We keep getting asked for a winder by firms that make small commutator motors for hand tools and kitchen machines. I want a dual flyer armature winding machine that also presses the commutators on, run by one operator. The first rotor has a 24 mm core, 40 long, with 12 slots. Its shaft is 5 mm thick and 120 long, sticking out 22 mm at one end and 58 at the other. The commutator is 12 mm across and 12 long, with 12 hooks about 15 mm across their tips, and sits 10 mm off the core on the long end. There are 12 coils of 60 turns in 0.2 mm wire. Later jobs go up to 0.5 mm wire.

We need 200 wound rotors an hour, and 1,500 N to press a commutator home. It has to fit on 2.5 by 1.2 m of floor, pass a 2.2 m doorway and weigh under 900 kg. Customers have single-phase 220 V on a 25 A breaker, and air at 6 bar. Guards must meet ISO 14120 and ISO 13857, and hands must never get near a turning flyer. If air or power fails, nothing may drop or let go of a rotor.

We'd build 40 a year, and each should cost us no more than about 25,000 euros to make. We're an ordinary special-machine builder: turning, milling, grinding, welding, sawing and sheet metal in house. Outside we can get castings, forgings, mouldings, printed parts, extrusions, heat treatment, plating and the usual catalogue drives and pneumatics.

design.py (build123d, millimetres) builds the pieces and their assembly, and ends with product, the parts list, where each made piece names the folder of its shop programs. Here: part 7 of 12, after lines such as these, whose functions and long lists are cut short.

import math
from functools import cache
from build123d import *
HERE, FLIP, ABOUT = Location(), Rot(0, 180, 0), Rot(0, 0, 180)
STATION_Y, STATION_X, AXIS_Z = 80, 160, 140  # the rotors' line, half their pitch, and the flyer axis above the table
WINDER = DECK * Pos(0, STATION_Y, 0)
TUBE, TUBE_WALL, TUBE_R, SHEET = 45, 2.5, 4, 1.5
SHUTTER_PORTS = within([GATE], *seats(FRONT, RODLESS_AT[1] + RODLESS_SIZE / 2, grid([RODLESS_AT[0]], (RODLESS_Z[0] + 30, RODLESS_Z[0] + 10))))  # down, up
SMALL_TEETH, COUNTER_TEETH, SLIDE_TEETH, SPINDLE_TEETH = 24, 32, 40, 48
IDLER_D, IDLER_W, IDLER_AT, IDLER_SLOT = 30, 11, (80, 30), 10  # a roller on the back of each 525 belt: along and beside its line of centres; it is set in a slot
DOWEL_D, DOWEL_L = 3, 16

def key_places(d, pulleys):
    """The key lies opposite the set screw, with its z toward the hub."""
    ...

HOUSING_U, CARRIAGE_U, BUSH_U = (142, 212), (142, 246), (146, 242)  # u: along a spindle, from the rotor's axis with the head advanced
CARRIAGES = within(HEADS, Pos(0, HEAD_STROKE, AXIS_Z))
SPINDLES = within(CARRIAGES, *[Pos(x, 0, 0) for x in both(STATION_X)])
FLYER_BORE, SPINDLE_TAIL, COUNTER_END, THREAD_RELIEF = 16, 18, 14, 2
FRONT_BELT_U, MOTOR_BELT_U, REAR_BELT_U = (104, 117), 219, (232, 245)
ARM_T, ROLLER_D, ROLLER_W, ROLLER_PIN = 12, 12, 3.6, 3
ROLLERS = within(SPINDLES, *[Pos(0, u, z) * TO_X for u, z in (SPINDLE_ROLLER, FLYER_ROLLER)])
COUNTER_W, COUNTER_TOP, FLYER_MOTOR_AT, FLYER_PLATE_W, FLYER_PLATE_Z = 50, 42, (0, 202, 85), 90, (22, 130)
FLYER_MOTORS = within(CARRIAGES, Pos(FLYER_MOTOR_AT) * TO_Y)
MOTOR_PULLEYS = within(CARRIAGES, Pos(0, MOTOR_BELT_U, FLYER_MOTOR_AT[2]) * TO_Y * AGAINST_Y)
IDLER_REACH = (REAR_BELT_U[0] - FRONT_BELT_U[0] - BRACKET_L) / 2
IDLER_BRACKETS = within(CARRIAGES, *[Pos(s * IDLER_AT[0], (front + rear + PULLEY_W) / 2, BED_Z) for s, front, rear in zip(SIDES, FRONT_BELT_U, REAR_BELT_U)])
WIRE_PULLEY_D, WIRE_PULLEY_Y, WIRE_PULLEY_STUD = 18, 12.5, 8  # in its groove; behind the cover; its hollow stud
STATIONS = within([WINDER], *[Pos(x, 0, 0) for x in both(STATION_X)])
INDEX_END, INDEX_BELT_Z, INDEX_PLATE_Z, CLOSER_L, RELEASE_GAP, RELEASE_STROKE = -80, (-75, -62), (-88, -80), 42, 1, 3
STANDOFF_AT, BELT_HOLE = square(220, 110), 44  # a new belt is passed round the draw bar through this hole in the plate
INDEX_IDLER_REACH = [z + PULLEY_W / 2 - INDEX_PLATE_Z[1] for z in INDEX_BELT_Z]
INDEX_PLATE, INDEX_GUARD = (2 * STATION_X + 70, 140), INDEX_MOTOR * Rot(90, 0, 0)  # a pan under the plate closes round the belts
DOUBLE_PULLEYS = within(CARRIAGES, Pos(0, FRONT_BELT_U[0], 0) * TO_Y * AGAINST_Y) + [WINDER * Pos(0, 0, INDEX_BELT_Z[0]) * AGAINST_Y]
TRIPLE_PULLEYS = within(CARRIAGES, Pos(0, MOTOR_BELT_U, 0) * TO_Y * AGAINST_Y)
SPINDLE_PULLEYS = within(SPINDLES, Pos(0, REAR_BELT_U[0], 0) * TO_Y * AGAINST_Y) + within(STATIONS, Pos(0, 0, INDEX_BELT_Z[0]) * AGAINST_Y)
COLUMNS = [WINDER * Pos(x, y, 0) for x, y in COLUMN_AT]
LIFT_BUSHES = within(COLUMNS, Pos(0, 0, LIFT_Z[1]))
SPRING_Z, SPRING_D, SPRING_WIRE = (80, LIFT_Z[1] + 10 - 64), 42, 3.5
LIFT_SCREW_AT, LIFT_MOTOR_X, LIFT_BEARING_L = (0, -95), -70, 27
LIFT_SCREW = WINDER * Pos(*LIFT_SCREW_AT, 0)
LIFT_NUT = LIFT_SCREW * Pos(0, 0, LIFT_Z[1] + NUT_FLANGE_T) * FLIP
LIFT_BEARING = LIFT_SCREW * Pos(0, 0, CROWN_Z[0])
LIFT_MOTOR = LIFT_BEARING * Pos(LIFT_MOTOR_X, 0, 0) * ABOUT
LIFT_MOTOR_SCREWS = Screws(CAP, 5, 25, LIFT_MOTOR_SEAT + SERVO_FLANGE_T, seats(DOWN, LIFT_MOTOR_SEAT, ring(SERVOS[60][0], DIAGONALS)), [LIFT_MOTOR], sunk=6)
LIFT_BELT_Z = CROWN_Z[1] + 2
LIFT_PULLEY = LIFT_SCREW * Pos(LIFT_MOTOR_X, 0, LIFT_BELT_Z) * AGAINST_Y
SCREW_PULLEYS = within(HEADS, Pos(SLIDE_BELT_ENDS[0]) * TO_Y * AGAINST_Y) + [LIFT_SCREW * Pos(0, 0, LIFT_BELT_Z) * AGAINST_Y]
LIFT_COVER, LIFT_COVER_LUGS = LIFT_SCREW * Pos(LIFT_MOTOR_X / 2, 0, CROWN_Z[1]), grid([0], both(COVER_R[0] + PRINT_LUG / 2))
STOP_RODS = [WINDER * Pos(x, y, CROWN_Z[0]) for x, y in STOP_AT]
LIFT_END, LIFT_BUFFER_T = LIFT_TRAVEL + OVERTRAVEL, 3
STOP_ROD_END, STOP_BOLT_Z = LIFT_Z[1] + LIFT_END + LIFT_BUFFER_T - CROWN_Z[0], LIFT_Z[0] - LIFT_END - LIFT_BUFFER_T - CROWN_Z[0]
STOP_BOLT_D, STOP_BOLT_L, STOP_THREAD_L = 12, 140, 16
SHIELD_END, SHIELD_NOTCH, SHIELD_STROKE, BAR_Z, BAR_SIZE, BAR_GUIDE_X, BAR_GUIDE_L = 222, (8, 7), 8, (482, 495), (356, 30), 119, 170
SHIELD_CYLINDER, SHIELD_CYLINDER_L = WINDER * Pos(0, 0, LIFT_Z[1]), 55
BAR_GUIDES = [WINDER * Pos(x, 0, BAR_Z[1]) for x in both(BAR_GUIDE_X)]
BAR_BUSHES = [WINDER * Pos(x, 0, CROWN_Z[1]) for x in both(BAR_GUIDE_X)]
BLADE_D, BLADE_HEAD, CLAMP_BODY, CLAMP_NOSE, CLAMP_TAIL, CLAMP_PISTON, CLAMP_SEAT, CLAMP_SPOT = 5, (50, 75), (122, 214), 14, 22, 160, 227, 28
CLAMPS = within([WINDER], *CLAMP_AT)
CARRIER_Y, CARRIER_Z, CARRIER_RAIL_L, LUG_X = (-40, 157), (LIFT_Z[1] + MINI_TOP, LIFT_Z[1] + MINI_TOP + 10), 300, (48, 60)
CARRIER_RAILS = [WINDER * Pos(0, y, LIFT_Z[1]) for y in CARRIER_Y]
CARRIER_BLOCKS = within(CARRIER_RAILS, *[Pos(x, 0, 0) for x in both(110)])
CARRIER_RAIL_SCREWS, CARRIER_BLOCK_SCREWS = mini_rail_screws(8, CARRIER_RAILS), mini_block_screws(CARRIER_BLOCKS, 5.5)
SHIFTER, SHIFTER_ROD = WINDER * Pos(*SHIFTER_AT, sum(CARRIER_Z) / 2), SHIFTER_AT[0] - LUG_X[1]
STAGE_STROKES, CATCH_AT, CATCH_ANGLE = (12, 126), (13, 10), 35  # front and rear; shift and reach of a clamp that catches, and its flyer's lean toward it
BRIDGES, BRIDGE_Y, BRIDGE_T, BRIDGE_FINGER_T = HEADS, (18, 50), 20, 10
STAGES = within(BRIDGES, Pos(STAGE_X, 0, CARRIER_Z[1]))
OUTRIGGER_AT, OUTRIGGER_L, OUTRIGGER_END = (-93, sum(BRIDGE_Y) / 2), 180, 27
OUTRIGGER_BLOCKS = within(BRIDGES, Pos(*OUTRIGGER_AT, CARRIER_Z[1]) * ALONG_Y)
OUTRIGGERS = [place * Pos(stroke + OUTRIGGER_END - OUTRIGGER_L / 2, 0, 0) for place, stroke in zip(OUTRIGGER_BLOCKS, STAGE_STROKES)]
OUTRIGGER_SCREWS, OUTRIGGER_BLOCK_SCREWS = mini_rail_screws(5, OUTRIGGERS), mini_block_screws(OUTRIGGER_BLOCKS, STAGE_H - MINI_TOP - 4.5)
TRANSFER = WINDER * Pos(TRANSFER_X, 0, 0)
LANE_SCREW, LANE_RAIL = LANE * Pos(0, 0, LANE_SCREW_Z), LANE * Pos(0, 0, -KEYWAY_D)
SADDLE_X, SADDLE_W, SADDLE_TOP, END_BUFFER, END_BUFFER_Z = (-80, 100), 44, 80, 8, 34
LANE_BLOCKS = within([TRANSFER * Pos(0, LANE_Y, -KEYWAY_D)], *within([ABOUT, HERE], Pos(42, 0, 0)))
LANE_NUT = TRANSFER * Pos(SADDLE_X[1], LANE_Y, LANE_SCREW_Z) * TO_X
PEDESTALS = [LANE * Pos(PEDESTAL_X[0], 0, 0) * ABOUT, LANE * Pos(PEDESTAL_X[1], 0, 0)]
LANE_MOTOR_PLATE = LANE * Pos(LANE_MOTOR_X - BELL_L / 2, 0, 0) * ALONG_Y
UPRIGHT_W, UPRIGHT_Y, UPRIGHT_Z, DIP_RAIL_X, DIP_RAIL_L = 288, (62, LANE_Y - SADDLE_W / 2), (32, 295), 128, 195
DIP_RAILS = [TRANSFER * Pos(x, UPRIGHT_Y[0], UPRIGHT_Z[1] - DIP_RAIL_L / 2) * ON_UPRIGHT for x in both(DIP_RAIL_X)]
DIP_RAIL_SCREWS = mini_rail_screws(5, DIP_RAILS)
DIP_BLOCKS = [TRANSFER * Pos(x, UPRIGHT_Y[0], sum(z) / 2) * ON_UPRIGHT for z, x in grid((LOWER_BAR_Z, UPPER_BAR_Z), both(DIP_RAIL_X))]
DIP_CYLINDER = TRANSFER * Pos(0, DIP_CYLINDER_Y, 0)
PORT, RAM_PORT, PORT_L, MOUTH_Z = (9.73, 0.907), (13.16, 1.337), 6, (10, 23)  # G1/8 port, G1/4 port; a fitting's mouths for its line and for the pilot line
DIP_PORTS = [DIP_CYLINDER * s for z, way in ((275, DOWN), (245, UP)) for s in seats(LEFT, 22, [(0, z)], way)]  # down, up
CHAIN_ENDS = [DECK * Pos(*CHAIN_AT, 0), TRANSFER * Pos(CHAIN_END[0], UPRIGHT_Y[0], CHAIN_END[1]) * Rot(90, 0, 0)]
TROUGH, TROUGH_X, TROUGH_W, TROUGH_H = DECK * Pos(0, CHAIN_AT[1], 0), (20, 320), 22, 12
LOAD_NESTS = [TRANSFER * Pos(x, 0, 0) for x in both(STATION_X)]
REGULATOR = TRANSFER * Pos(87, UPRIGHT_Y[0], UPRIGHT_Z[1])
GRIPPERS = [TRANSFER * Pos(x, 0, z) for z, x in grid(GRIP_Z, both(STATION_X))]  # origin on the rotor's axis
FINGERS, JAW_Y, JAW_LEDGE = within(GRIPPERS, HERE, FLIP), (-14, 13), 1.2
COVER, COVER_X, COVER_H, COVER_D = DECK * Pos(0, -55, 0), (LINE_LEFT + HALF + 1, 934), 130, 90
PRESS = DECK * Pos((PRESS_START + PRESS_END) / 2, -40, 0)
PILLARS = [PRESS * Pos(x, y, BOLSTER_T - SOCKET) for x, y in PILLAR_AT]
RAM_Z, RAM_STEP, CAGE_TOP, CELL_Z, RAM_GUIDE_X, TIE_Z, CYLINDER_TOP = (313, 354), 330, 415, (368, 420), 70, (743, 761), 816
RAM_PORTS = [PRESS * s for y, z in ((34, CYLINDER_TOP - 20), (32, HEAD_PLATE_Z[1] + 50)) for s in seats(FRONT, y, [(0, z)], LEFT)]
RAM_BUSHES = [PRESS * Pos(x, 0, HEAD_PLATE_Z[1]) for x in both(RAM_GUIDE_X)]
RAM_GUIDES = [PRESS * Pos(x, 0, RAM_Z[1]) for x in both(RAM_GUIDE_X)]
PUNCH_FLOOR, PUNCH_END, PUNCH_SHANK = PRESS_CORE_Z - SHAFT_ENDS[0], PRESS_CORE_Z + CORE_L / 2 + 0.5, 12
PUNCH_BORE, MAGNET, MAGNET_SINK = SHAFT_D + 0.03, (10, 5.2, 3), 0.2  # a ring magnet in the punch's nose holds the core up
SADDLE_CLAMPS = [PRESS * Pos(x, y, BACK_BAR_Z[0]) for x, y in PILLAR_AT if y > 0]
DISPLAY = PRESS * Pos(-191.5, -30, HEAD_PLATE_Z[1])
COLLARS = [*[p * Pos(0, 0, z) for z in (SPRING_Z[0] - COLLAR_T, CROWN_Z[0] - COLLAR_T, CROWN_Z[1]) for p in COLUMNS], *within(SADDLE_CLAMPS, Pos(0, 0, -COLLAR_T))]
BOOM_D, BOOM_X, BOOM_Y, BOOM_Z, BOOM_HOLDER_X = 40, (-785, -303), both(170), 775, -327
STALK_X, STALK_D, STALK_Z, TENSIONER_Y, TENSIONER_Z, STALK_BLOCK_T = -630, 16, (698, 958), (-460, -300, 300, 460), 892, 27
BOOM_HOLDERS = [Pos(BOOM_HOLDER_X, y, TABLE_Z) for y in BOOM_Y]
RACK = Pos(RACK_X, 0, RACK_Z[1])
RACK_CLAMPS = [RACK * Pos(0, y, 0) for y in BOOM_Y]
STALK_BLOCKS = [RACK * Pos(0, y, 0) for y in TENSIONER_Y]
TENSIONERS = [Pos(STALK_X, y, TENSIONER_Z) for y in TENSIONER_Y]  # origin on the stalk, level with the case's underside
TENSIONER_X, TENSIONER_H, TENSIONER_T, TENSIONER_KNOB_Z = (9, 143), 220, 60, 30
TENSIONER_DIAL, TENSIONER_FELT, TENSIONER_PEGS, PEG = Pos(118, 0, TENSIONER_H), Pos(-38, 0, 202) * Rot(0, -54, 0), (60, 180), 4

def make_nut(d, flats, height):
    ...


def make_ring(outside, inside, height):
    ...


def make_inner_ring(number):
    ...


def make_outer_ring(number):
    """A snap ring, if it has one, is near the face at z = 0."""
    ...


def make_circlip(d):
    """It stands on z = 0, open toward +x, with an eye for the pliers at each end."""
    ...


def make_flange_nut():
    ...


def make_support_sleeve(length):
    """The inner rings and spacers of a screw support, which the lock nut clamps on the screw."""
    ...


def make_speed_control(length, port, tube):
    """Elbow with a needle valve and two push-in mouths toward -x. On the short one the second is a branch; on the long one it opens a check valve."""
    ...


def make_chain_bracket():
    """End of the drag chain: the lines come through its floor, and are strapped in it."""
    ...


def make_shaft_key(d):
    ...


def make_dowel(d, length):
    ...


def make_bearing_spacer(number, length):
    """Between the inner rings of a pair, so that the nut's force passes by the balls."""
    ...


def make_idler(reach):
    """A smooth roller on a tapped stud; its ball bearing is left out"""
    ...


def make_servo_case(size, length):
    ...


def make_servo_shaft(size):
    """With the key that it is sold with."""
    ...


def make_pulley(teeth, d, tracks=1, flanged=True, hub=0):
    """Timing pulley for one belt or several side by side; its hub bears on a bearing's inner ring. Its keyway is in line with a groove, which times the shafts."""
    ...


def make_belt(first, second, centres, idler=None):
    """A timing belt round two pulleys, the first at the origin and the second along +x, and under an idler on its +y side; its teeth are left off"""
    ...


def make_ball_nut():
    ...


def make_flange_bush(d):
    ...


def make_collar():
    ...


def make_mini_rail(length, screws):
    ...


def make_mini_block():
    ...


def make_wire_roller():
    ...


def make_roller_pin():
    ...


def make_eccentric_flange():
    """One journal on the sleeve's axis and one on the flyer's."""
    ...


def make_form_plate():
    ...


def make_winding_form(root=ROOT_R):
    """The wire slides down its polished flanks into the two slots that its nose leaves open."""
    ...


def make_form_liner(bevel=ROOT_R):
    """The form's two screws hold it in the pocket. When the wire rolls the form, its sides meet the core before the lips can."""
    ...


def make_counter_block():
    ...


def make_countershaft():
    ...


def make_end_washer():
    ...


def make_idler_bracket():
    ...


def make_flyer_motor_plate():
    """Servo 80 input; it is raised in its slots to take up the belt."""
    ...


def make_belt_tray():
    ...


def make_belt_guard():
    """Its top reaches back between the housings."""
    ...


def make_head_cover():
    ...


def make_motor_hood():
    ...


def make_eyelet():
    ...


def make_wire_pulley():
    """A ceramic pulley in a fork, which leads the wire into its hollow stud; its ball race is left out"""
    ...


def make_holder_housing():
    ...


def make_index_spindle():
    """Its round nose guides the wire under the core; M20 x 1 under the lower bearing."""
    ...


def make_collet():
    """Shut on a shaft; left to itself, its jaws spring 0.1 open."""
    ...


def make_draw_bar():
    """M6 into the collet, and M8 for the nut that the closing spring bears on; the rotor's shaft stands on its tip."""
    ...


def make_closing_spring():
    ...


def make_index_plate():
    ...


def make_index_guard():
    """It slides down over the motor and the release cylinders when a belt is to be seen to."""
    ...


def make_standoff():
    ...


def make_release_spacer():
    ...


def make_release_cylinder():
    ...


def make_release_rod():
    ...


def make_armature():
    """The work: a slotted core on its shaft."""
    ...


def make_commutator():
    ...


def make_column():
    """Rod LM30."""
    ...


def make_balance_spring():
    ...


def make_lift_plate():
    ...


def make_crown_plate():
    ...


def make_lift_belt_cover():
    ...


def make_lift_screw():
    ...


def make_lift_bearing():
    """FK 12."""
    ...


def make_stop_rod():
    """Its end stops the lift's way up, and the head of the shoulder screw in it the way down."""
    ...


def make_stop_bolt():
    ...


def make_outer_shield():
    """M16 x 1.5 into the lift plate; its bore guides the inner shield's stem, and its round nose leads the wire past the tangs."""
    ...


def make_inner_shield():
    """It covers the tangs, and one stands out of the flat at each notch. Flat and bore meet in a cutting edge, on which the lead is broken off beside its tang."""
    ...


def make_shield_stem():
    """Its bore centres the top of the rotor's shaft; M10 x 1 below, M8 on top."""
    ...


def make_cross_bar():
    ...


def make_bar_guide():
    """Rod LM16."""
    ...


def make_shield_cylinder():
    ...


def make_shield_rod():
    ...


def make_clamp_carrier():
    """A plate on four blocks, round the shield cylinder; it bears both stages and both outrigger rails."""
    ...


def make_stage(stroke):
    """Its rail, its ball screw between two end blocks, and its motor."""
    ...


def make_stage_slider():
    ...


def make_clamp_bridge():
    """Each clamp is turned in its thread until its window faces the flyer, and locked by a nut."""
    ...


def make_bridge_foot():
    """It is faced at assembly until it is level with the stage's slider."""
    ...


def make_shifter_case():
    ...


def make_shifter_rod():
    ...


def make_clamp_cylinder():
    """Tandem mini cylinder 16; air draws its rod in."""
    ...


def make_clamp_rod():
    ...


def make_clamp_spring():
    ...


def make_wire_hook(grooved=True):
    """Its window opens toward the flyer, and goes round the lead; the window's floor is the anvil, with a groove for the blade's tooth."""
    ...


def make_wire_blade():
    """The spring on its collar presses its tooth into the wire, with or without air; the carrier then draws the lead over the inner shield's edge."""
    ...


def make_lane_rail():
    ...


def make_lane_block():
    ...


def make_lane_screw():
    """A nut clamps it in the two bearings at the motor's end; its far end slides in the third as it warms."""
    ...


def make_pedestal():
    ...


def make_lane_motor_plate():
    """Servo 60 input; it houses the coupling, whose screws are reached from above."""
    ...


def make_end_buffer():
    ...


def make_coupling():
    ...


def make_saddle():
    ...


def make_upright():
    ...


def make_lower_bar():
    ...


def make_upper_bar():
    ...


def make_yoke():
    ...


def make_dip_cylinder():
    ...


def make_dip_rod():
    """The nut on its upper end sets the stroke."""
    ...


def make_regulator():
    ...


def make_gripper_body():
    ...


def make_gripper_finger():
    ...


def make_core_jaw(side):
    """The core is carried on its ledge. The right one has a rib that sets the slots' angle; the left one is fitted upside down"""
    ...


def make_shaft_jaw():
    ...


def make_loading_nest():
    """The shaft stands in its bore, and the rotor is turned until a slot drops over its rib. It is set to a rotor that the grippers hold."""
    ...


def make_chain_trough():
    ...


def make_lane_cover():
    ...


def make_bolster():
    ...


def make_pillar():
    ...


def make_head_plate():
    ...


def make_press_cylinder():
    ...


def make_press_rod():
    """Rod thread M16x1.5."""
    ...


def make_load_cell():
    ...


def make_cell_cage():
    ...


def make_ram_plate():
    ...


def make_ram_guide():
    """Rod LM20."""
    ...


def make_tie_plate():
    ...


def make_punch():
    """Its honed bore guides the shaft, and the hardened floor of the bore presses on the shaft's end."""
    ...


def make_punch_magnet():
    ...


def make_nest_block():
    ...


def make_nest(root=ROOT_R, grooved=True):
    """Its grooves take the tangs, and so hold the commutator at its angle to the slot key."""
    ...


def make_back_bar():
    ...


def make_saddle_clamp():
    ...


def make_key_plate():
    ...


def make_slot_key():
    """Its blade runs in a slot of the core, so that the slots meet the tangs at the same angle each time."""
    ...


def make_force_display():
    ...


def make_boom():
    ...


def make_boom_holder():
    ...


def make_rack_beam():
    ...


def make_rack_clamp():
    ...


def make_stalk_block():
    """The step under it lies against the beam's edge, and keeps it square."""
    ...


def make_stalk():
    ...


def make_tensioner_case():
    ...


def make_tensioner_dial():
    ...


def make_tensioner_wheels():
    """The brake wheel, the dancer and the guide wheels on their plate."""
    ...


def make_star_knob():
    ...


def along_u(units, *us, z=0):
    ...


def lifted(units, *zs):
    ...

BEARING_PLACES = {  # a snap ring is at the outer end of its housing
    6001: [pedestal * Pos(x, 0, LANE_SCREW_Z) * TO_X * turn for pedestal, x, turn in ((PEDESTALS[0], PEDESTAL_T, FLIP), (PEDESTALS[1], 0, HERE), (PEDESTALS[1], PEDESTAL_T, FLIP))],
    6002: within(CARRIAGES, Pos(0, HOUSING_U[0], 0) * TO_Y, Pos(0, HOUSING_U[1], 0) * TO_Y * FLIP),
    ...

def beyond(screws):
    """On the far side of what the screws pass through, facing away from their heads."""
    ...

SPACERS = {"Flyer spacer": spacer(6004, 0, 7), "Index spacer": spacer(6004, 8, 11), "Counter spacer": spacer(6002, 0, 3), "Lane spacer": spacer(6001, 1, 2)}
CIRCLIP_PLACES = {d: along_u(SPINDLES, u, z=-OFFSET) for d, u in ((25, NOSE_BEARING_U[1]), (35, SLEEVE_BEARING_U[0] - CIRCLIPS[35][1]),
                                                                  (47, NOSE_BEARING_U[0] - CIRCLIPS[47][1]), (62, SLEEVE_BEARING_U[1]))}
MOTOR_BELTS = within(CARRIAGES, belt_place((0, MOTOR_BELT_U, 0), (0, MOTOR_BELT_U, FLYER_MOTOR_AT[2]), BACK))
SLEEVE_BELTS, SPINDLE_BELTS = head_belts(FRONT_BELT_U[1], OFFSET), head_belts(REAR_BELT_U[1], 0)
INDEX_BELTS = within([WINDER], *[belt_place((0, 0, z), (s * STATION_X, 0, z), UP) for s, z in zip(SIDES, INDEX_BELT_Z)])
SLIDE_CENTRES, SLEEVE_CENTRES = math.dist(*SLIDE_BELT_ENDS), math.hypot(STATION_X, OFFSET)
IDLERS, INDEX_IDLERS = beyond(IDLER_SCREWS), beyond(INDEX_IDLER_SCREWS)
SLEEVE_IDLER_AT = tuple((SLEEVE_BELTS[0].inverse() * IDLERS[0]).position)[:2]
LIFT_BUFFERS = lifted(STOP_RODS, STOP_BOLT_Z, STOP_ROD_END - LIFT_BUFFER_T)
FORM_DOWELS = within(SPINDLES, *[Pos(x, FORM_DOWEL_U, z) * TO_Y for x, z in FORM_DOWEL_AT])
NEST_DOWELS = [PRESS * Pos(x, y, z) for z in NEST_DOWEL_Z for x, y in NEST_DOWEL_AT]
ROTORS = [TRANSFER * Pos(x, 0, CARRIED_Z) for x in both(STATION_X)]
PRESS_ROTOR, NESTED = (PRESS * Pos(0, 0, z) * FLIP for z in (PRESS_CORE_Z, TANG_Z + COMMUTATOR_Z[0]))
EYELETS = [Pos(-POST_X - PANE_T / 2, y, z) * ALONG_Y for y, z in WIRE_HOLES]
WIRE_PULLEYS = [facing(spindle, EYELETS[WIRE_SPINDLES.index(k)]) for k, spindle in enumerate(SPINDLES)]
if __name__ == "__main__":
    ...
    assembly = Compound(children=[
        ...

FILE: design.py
        *[p * make_wire_roller() for p in ROLLERS],  # Wire roller
        *[p * make_roller_pin() for p in lifted(ROLLERS, -ARM_T / 2)],  # Roller pin
        *[p * make_eccentric_flange() for p in SPINDLES],  # Eccentric flange
        *[p * make_form_plate() for p in SPINDLES],  # Form plate
        *[p * make_winding_form() for p in SPINDLES],  # Winding form
        *[p * make_form_liner() for p in SPINDLES],  # Form liner
        *[p * make_counter_block() for p in CARRIAGES],  # Counter block
        *[p * make_countershaft() for p in CARRIAGES],  # Countershaft
        *[p * make_flyer_motor_plate() for p in CARRIAGES],  # Flyer motor plate
        *[p * make_servo_case(80, 130) for p in FLYER_MOTORS],  # Flyer servo
        *[p * make_servo_shaft(80) for p in FLYER_MOTORS],  # Flyer servo shaft
        *[p * make_pulley(COUNTER_TEETH, 19) for p in MOTOR_PULLEYS],  # Flyer motor pulley
        *[p * make_pulley(COUNTER_TEETH, COUNTER_END, 2) for p in DOUBLE_PULLEYS],  # Double pulley

        *[p * make_pulley(COUNTER_TEETH, COUNTER_END, 3, hub=MOTOR_BELT_U - HOUSING_U[1]) for p in TRIPLE_PULLEYS],  # Triple pulley
        *[p * make_pulley(SPINDLE_TEETH, SPINDLE_TAIL, 2, False) for p in SPINDLE_PULLEYS],  # Spindle pulley
        *[p * make_belt(COUNTER_TEETH, COUNTER_TEETH, FLYER_MOTOR_AT[2]) for p in MOTOR_BELTS],  # Motor belt
        *[p * make_belt(COUNTER_TEETH, SPINDLE_TEETH, SLEEVE_CENTRES, SLEEVE_IDLER_AT) for p in SLEEVE_BELTS],  # Sleeve belt
        *[p * make_belt(COUNTER_TEETH, SPINDLE_TEETH, STATION_X, IDLER_AT) for p in SPINDLE_BELTS + INDEX_BELTS],  # Spindle belt
        *[p * make_idler_bracket() for p in IDLER_BRACKETS],  # Idler bracket
        *[p * make_idler(IDLER_REACH) for p in IDLERS],  # Belt idler
        INDEX_IDLERS[0] * make_idler(INDEX_IDLER_REACH[0]),  # Left index idler-1
        INDEX_IDLERS[1] * make_idler(INDEX_IDLER_REACH[1]),  # Right index idler-1
        *[p * make_shaft_key(10) for p in key_places(10, SCREW_PULLEYS)],  # Screw key
        *[p * make_shaft_key(COUNTER_END) for p in key_places(COUNTER_END, DOUBLE_PULLEYS[:2] + TRIPLE_PULLEYS)],  # Countershaft key
        *[p * make_shaft_key(SPINDLE_TAIL) for p in key_places(SPINDLE_TAIL, SPINDLE_PULLEYS)],  # Spindle key
        *[p * make_end_washer() for p in CARRIAGES],  # End washer
        *[p * make_belt_guard() for p in CARRIAGES],  # Belt guard
        *[p * make_belt_tray() for p in CARRIAGES],  # Belt tray
        *[p * make_head_cover() for p in CARRIAGES],  # Head cover
        *[p * make_motor_hood() for p in CARRIAGES],  # Motor hood
        *[p * make_eyelet() for p in EYELETS],  # Wire eyelet
        *[p * make_wire_pulley() for p in WIRE_PULLEYS],  # Wire pulley
        *[p * make_nut(WIRE_PULLEY_STUD, 13, 4) for p in along_u(WIRE_PULLEYS, -SHEET - 4)],  # Wire pulley nut
        *[p * make_bearing_spacer(*SPACERS["Flyer spacer"][:2]) for p in SPACERS["Flyer spacer"][2]],  # Flyer spacer
        *[p * make_bearing_spacer(*SPACERS["Index spacer"][:2]) for p in SPACERS["Index spacer"][2]],  # Index spacer
        *[p * make_bearing_spacer(*SPACERS["Counter spacer"][:2]) for p in SPACERS["Counter spacer"][2]],  # Counter spacer
        *[p * make_bearing_spacer(*SPACERS["Lane spacer"][:2]) for p in SPACERS["Lane spacer"][2]],  # Lane spacer
        *[p * make_inner_ring(6001) for p in BEARING_PLACES[6001]],  # Bearing 6001 inner
        *[p * make_outer_ring(6001) for p in BEARING_PLACES[6001]],  # Bearing 6001 outer
        *[p * make_inner_ring(6002) for p in BEARING_PLACES[6002]],  # Bearing 6002 inner
        *[p * make_outer_ring(6002) for p in BEARING_PLACES[6002]],  # Bearing 6002 outer
        *[p * make_inner_ring(6004) for p in BEARING_PLACES[6004][:8]],  # Bearing 6004 inner
        *[p * make_outer_ring(6004) for p in BEARING_PLACES[6004][:8]],  # Bearing 6004 outer
        *[p * make_inner_ring(6004) for p in BEARING_PLACES[6004][8:]],  # Bearing 6004 sealed inner
        *[p * make_outer_ring(6004) for p in BEARING_PLACES[6004][8:]],  # Bearing 6004 sealed outer
        *[p * make_inner_ring(6005) for p in BEARING_PLACES[6005]],  # Bearing 6005 inner
        *[p * make_outer_ring(6005) for p in BEARING_PLACES[6005]],  # Bearing 6005 outer
        *[p * make_inner_ring(6900) for p in BEARING_PLACES[6900]],  # Bearing 6900 inner
        *[p * make_outer_ring(6900) for p in BEARING_PLACES[6900]],  # Bearing 6900 outer
        *[p * make_inner_ring(3007) for p in BEARING_PLACES[3007]],  # Bearing 3007 inner
        *[p * make_outer_ring(3007) for p in BEARING_PLACES[3007]],  # Bearing 3007 outer
        *[p * make_circlip(25) for p in CIRCLIP_PLACES[25]],  # Circlip 25
        *[p * make_circlip(35) for p in CIRCLIP_PLACES[35]],  # Circlip 35
        *[p * make_circlip(47) for p in CIRCLIP_PLACES[47]],  # Circlip 47
        *[p * make_circlip(62) for p in CIRCLIP_PLACES[62]],  # Circlip 62

        *[p * make_holder_housing() for p in STATIONS],  # Holder housing
        *[p * make_index_spindle() for p in STATIONS],  # Index spindle
        *[p * make_collet() for p in STATIONS],  # Collet
        *[p * make_draw_bar() for p in STATIONS],  # Draw bar
        *[p * make_closing_spring() for p in lifted(STATIONS, INDEX_END - CLOSER_L)],  # Closing spring
        *[p * FLIP * make_flange_nut() for p in lifted(STATIONS, INDEX_END - CLOSER_L)],  # Spring nut
        WINDER * make_index_plate(),  # Index plate-1
        INDEX_GUARD * make_index_guard(),  # Index guard-1
        *[WINDER * Pos(x, y, 0) * make_standoff() for x, y in STANDOFF_AT],  # Standoff
        *[p * make_release_spacer() for p in STATIONS],  # Release spacer
        *[p * make_release_cylinder() for p in STATIONS],  # Release cylinder
        *[p * make_release_rod() for p in STATIONS],  # Release rod
        *[p * make_armature() for p in (PRESS_ROTOR, *ROTORS)],  # Armature
        *[p * make_commutator() for p in (NESTED, *ROTORS)],  # Commutator

        *[p * make_column() for p in COLUMNS],  # Column
        *[p * make_collar() for p in COLLARS],  # Shaft collar
        *[p * make_balance_spring() for p in lifted(COLUMNS, SPRING_Z[0])],  # Balance spring
        WINDER * make_lift_plate(),  # Lift plate-1
        *[p * make_flange_bush(30) for p in LIFT_BUSHES],  # Lift bush
        WINDER * make_crown_plate(),  # Crown plate-1
        LIFT_SCREW * make_lift_screw(),  # Lift ball screw-1
        LIFT_NUT * make_ball_nut(),  # Lift ball nut-1
        LIFT_BEARING * make_lift_bearing(),  # Lift screw support-1
        LIFT_BEARING * FLIP * make_support_sleeve(LIFT_BEARING_L),  # Lift support sleeve-1
        LIFT_MOTOR * make_servo_case(60, 150),  # Lift servo-1
        LIFT_MOTOR * ABOUT * make_servo_shaft(60),  # Lift servo shaft-1
        *[p * make_nut(5, 8, 4.7) for p in beyond(LIFT_MOTOR_SCREWS)],  # Nut M5
        LIFT_PULLEY * make_pulley(SMALL_TEETH, 14),  # Lift motor pulley-1
        LIFT_SCREW * Pos(LIFT_MOTOR_X, 0, LIFT_BELT_Z) * make_belt(SMALL_TEETH, SMALL_TEETH, -LIFT_MOTOR_X),  # Lift belt-1
        LIFT_COVER * make_lift_belt_cover(),  # Lift belt cover-1
        *[p * make_stop_rod() for p in STOP_RODS],  # Stop rod
        *[p * make_stop_bolt() for p in lifted(STOP_RODS, STOP_BOLT_Z)],  # Stop bolt
        *[p * make_ring(18, STOP_BOLT_D + 0.2, LIFT_BUFFER_T) for p in LIFT_BUFFERS],  # Lift buffer
        *[p * make_outer_shield() for p in STATIONS],  # Outer shield
        *[p * make_inner_shield() for p in STATIONS],  # Inner shield
        *[p * make_shield_stem() for p in STATIONS],  # Shield stem
        *[p * make_nut(8, 13, 6.8) for p in lifted(STATIONS, BAR_Z[1])],  # Nut M8
        WINDER * make_cross_bar(),  # Cross bar-1
        *[p * make_bar_guide() for p in BAR_GUIDES],  # Bar guide
        *[p * make_flange_bush(16) for p in BAR_BUSHES],  # Bar bush
        SHIELD_CYLINDER * make_shield_cylinder(),  # Shield cylinder-1
        SHIELD_CYLINDER * make_shield_rod(),  # Shield rod-1
        *[p * make_mini_rail(CARRIER_RAIL_L, CARRIER_RAIL_SCREWS) for p in CARRIER_RAILS],  # Carrier rail
        *[p * make_mini_block() for p in CARRIER_BLOCKS],  # Carrier block
        WINDER * make_clamp_carrier(),  # Clamp carrier-1
        SHIFTER * make_shifter_case(),  # Shifter case-1
        SHIFTER * make_shifter_rod(),  # Shifter rod-1
        STAGES[0] * make_stage(STAGE_STROKES[0]),  # Front stage-1
        STAGES[0] * make_stage_slider(),  # Front stage slider-1
        STAGES[1] * make_stage(STAGE_STROKES[1]),  # Rear stage-1
        STAGES[1] * make_stage_slider(),  # Rear stage slider-1
        *[p * make_mini_rail(OUTRIGGER_L, OUTRIGGER_SCREWS) for p in OUTRIGGERS],  # Outrigger rail
        *[p * make_mini_block() for p in OUTRIGGER_BLOCKS],  # Outrigger block
        *[p * make_bridge_foot() for p in OUTRIGGER_BLOCKS],  # Bridge foot
        *[p * make_clamp_bridge() for p in BRIDGES],  # Clamp bridge
        *[p * make_nut(16, 24, 8) for p in (*lifted(CLAMPS, CLAMP_SEAT), PRESS * Pos(0, 0, CELL_Z[1]))],  # Thin nut M16
        *[p * make_clamp_spring() for p in lifted(CLAMPS, BLADE_HEAD[1])],  # Clamp spring
        *[p * make_clamp_cylinder() for p in CLAMPS],  # Clamp cylinder
        *[p * make_clamp_rod() for p in CLAMPS],  # Clamp rod
        *[p * make_wire_hook() for p in CLAMPS],  # Wire hook
        *[p * make_wire_blade() for p in CLAMPS],  # Wire blade

        LANE_RAIL * make_lane_rail(),  # Lane rail-1
        *[p * make_lane_block() for p in LANE_BLOCKS],  # Lane block
        LANE_SCREW * make_lane_screw(),  # Lane ball screw-1
        LANE_NUT * make_ball_nut(),  # Lane ball nut-1
        *[p * make_pedestal() for p in PEDESTALS],  # Pedestal
        *[p * make_end_buffer() for p in lifted(PEDESTALS, END_BUFFER_Z)],  # End buffer
        LANE_SCREW * make_coupling(),  # Coupling-1
        LANE_MOTOR_PLATE * make_lane_motor_plate(),  # Lane motor plate-1
        TRANSFER * make_saddle(),  # Saddle-1
        TRANSFER * make_upright(),  # Upright-1
        *[p * make_mini_rail(DIP_RAIL_L, DIP_RAIL_SCREWS) for p in DIP_RAILS],  # Dip rail
        *[p * make_mini_block() for p in DIP_BLOCKS],  # Dip block
        TRANSFER * make_lower_bar(),  # Lower bar-1
        TRANSFER * make_upper_bar(),  # Upper bar-1
        TRANSFER * make_yoke(),  # Yoke-1
        DIP_CYLINDER * make_dip_cylinder(),  # Dip cylinder-1
        DIP_CYLINDER * make_dip_rod(),  # Dip rod-1
        *[p * make_speed_control(30, PORT, 4) for p in (DIP_PORTS[0], SHUTTER_PORTS[0])],  # Speed control
        *[p * make_speed_control(36, PORT, 4) for p in (DIP_PORTS[1], SHUTTER_PORTS[1])],  # Pilot check valve
        RAM_PORTS[0] * make_speed_control(30, RAM_PORT, 6),  # Ram speed control-1
        RAM_PORTS[1] * make_speed_control(36, RAM_PORT, 6),  # Ram check valve-1
        *[p * make_chain_bracket() for p in CHAIN_ENDS],  # Chain bracket
        TROUGH * make_chain_trough(),  # Chain trough-1
        *[p * make_loading_nest() for p in LOAD_NESTS],  # Loading nest
        REGULATOR * make_regulator(),  # Regulator-1
        *[p * make_gripper_body() for p in GRIPPERS],  # Gripper body
        *[p * make_gripper_finger() for p in FINGERS],  # Gripper finger
        *[p * make_core_jaw(1) for p in FINGERS[0:4:2]],  # Right core jaw
        *[p * make_core_jaw(-1) for p in FINGERS[1:4:2]],  # Left core jaw
        *[p * make_shaft_jaw() for p in FINGERS[4:]],  # Shaft jaw
        COVER * make_lane_cover(),  # Lane cover-1

        PRESS * make_bolster(),  # Bolster-1
        *[p * make_pillar() for p in PILLARS],  # Pillar
        PRESS * make_head_plate(),  # Head plate-1
        PRESS * make_press_cylinder(),  # Press cylinder-1
        PRESS * make_press_rod(),  # Press rod-1
        PRESS * make_load_cell(),  # Load cell-1
        PRESS * make_cell_cage(),  # Cell cage-1
        PRESS * make_ram_plate(),  # Ram plate-1
        *[p * make_ram_guide() for p in RAM_GUIDES],  # Ram guide
        *[p * make_flange_bush(20) for p in RAM_BUSHES],  # Ram bush
        PRESS * make_tie_plate(),  # Tie plate-1
        PRESS * make_punch(),  # Punch-1
        PRESS * Pos(0, 0, PUNCH_END + MAGNET_SINK) * make_punch_magnet(),  # Punch magnet-1
        PRESS * make_nest_block(),  # Nest block-1
        PRESS * make_nest(),  # Nest-1
        *[p * make_dowel(DOWEL_D, DOWEL_L) for p in FORM_DOWELS + NEST_DOWELS],  # Tooling dowel
        PRESS * make_back_bar(),  # Back bar-1
        *[p * make_saddle_clamp() for p in SADDLE_CLAMPS],  # Saddle clamp
        PRESS * make_key_plate(),  # Key plate-1
        PRESS * make_slot_key(),  # Slot key-1
        DISPLAY * make_force_display(),  # Force display-1

        *[Pos(BOOM_X[0], y, BOOM_Z) * make_boom() for y in BOOM_Y],  # Boom
        *[p * make_boom_holder() for p in BOOM_HOLDERS],  # Boom holder
        RACK * make_rack_beam(),  # Rack beam-1
        *[p * make_rack_clamp() for p in RACK_CLAMPS],  # Rack clamp
        *[p * make_stalk_block() for p in STALK_BLOCKS],  # Stalk block
        *[Pos(STALK_X, y, STALK_Z[0]) * make_stalk() for y in TENSIONER_Y],  # Stalk
        *[p * make_tensioner_case() for p in TENSIONERS],  # Tensioner case
        *[p * TENSIONER_DIAL * make_tensioner_dial() for p in TENSIONERS],  # Tensioner dial
        *[p * make_tensioner_wheels() for p in TENSIONERS],  # Tensioner wheels
        *[p * make_star_knob() for p in lifted(TENSIONERS, TENSIONER_KNOB_Z)],  # Star knob
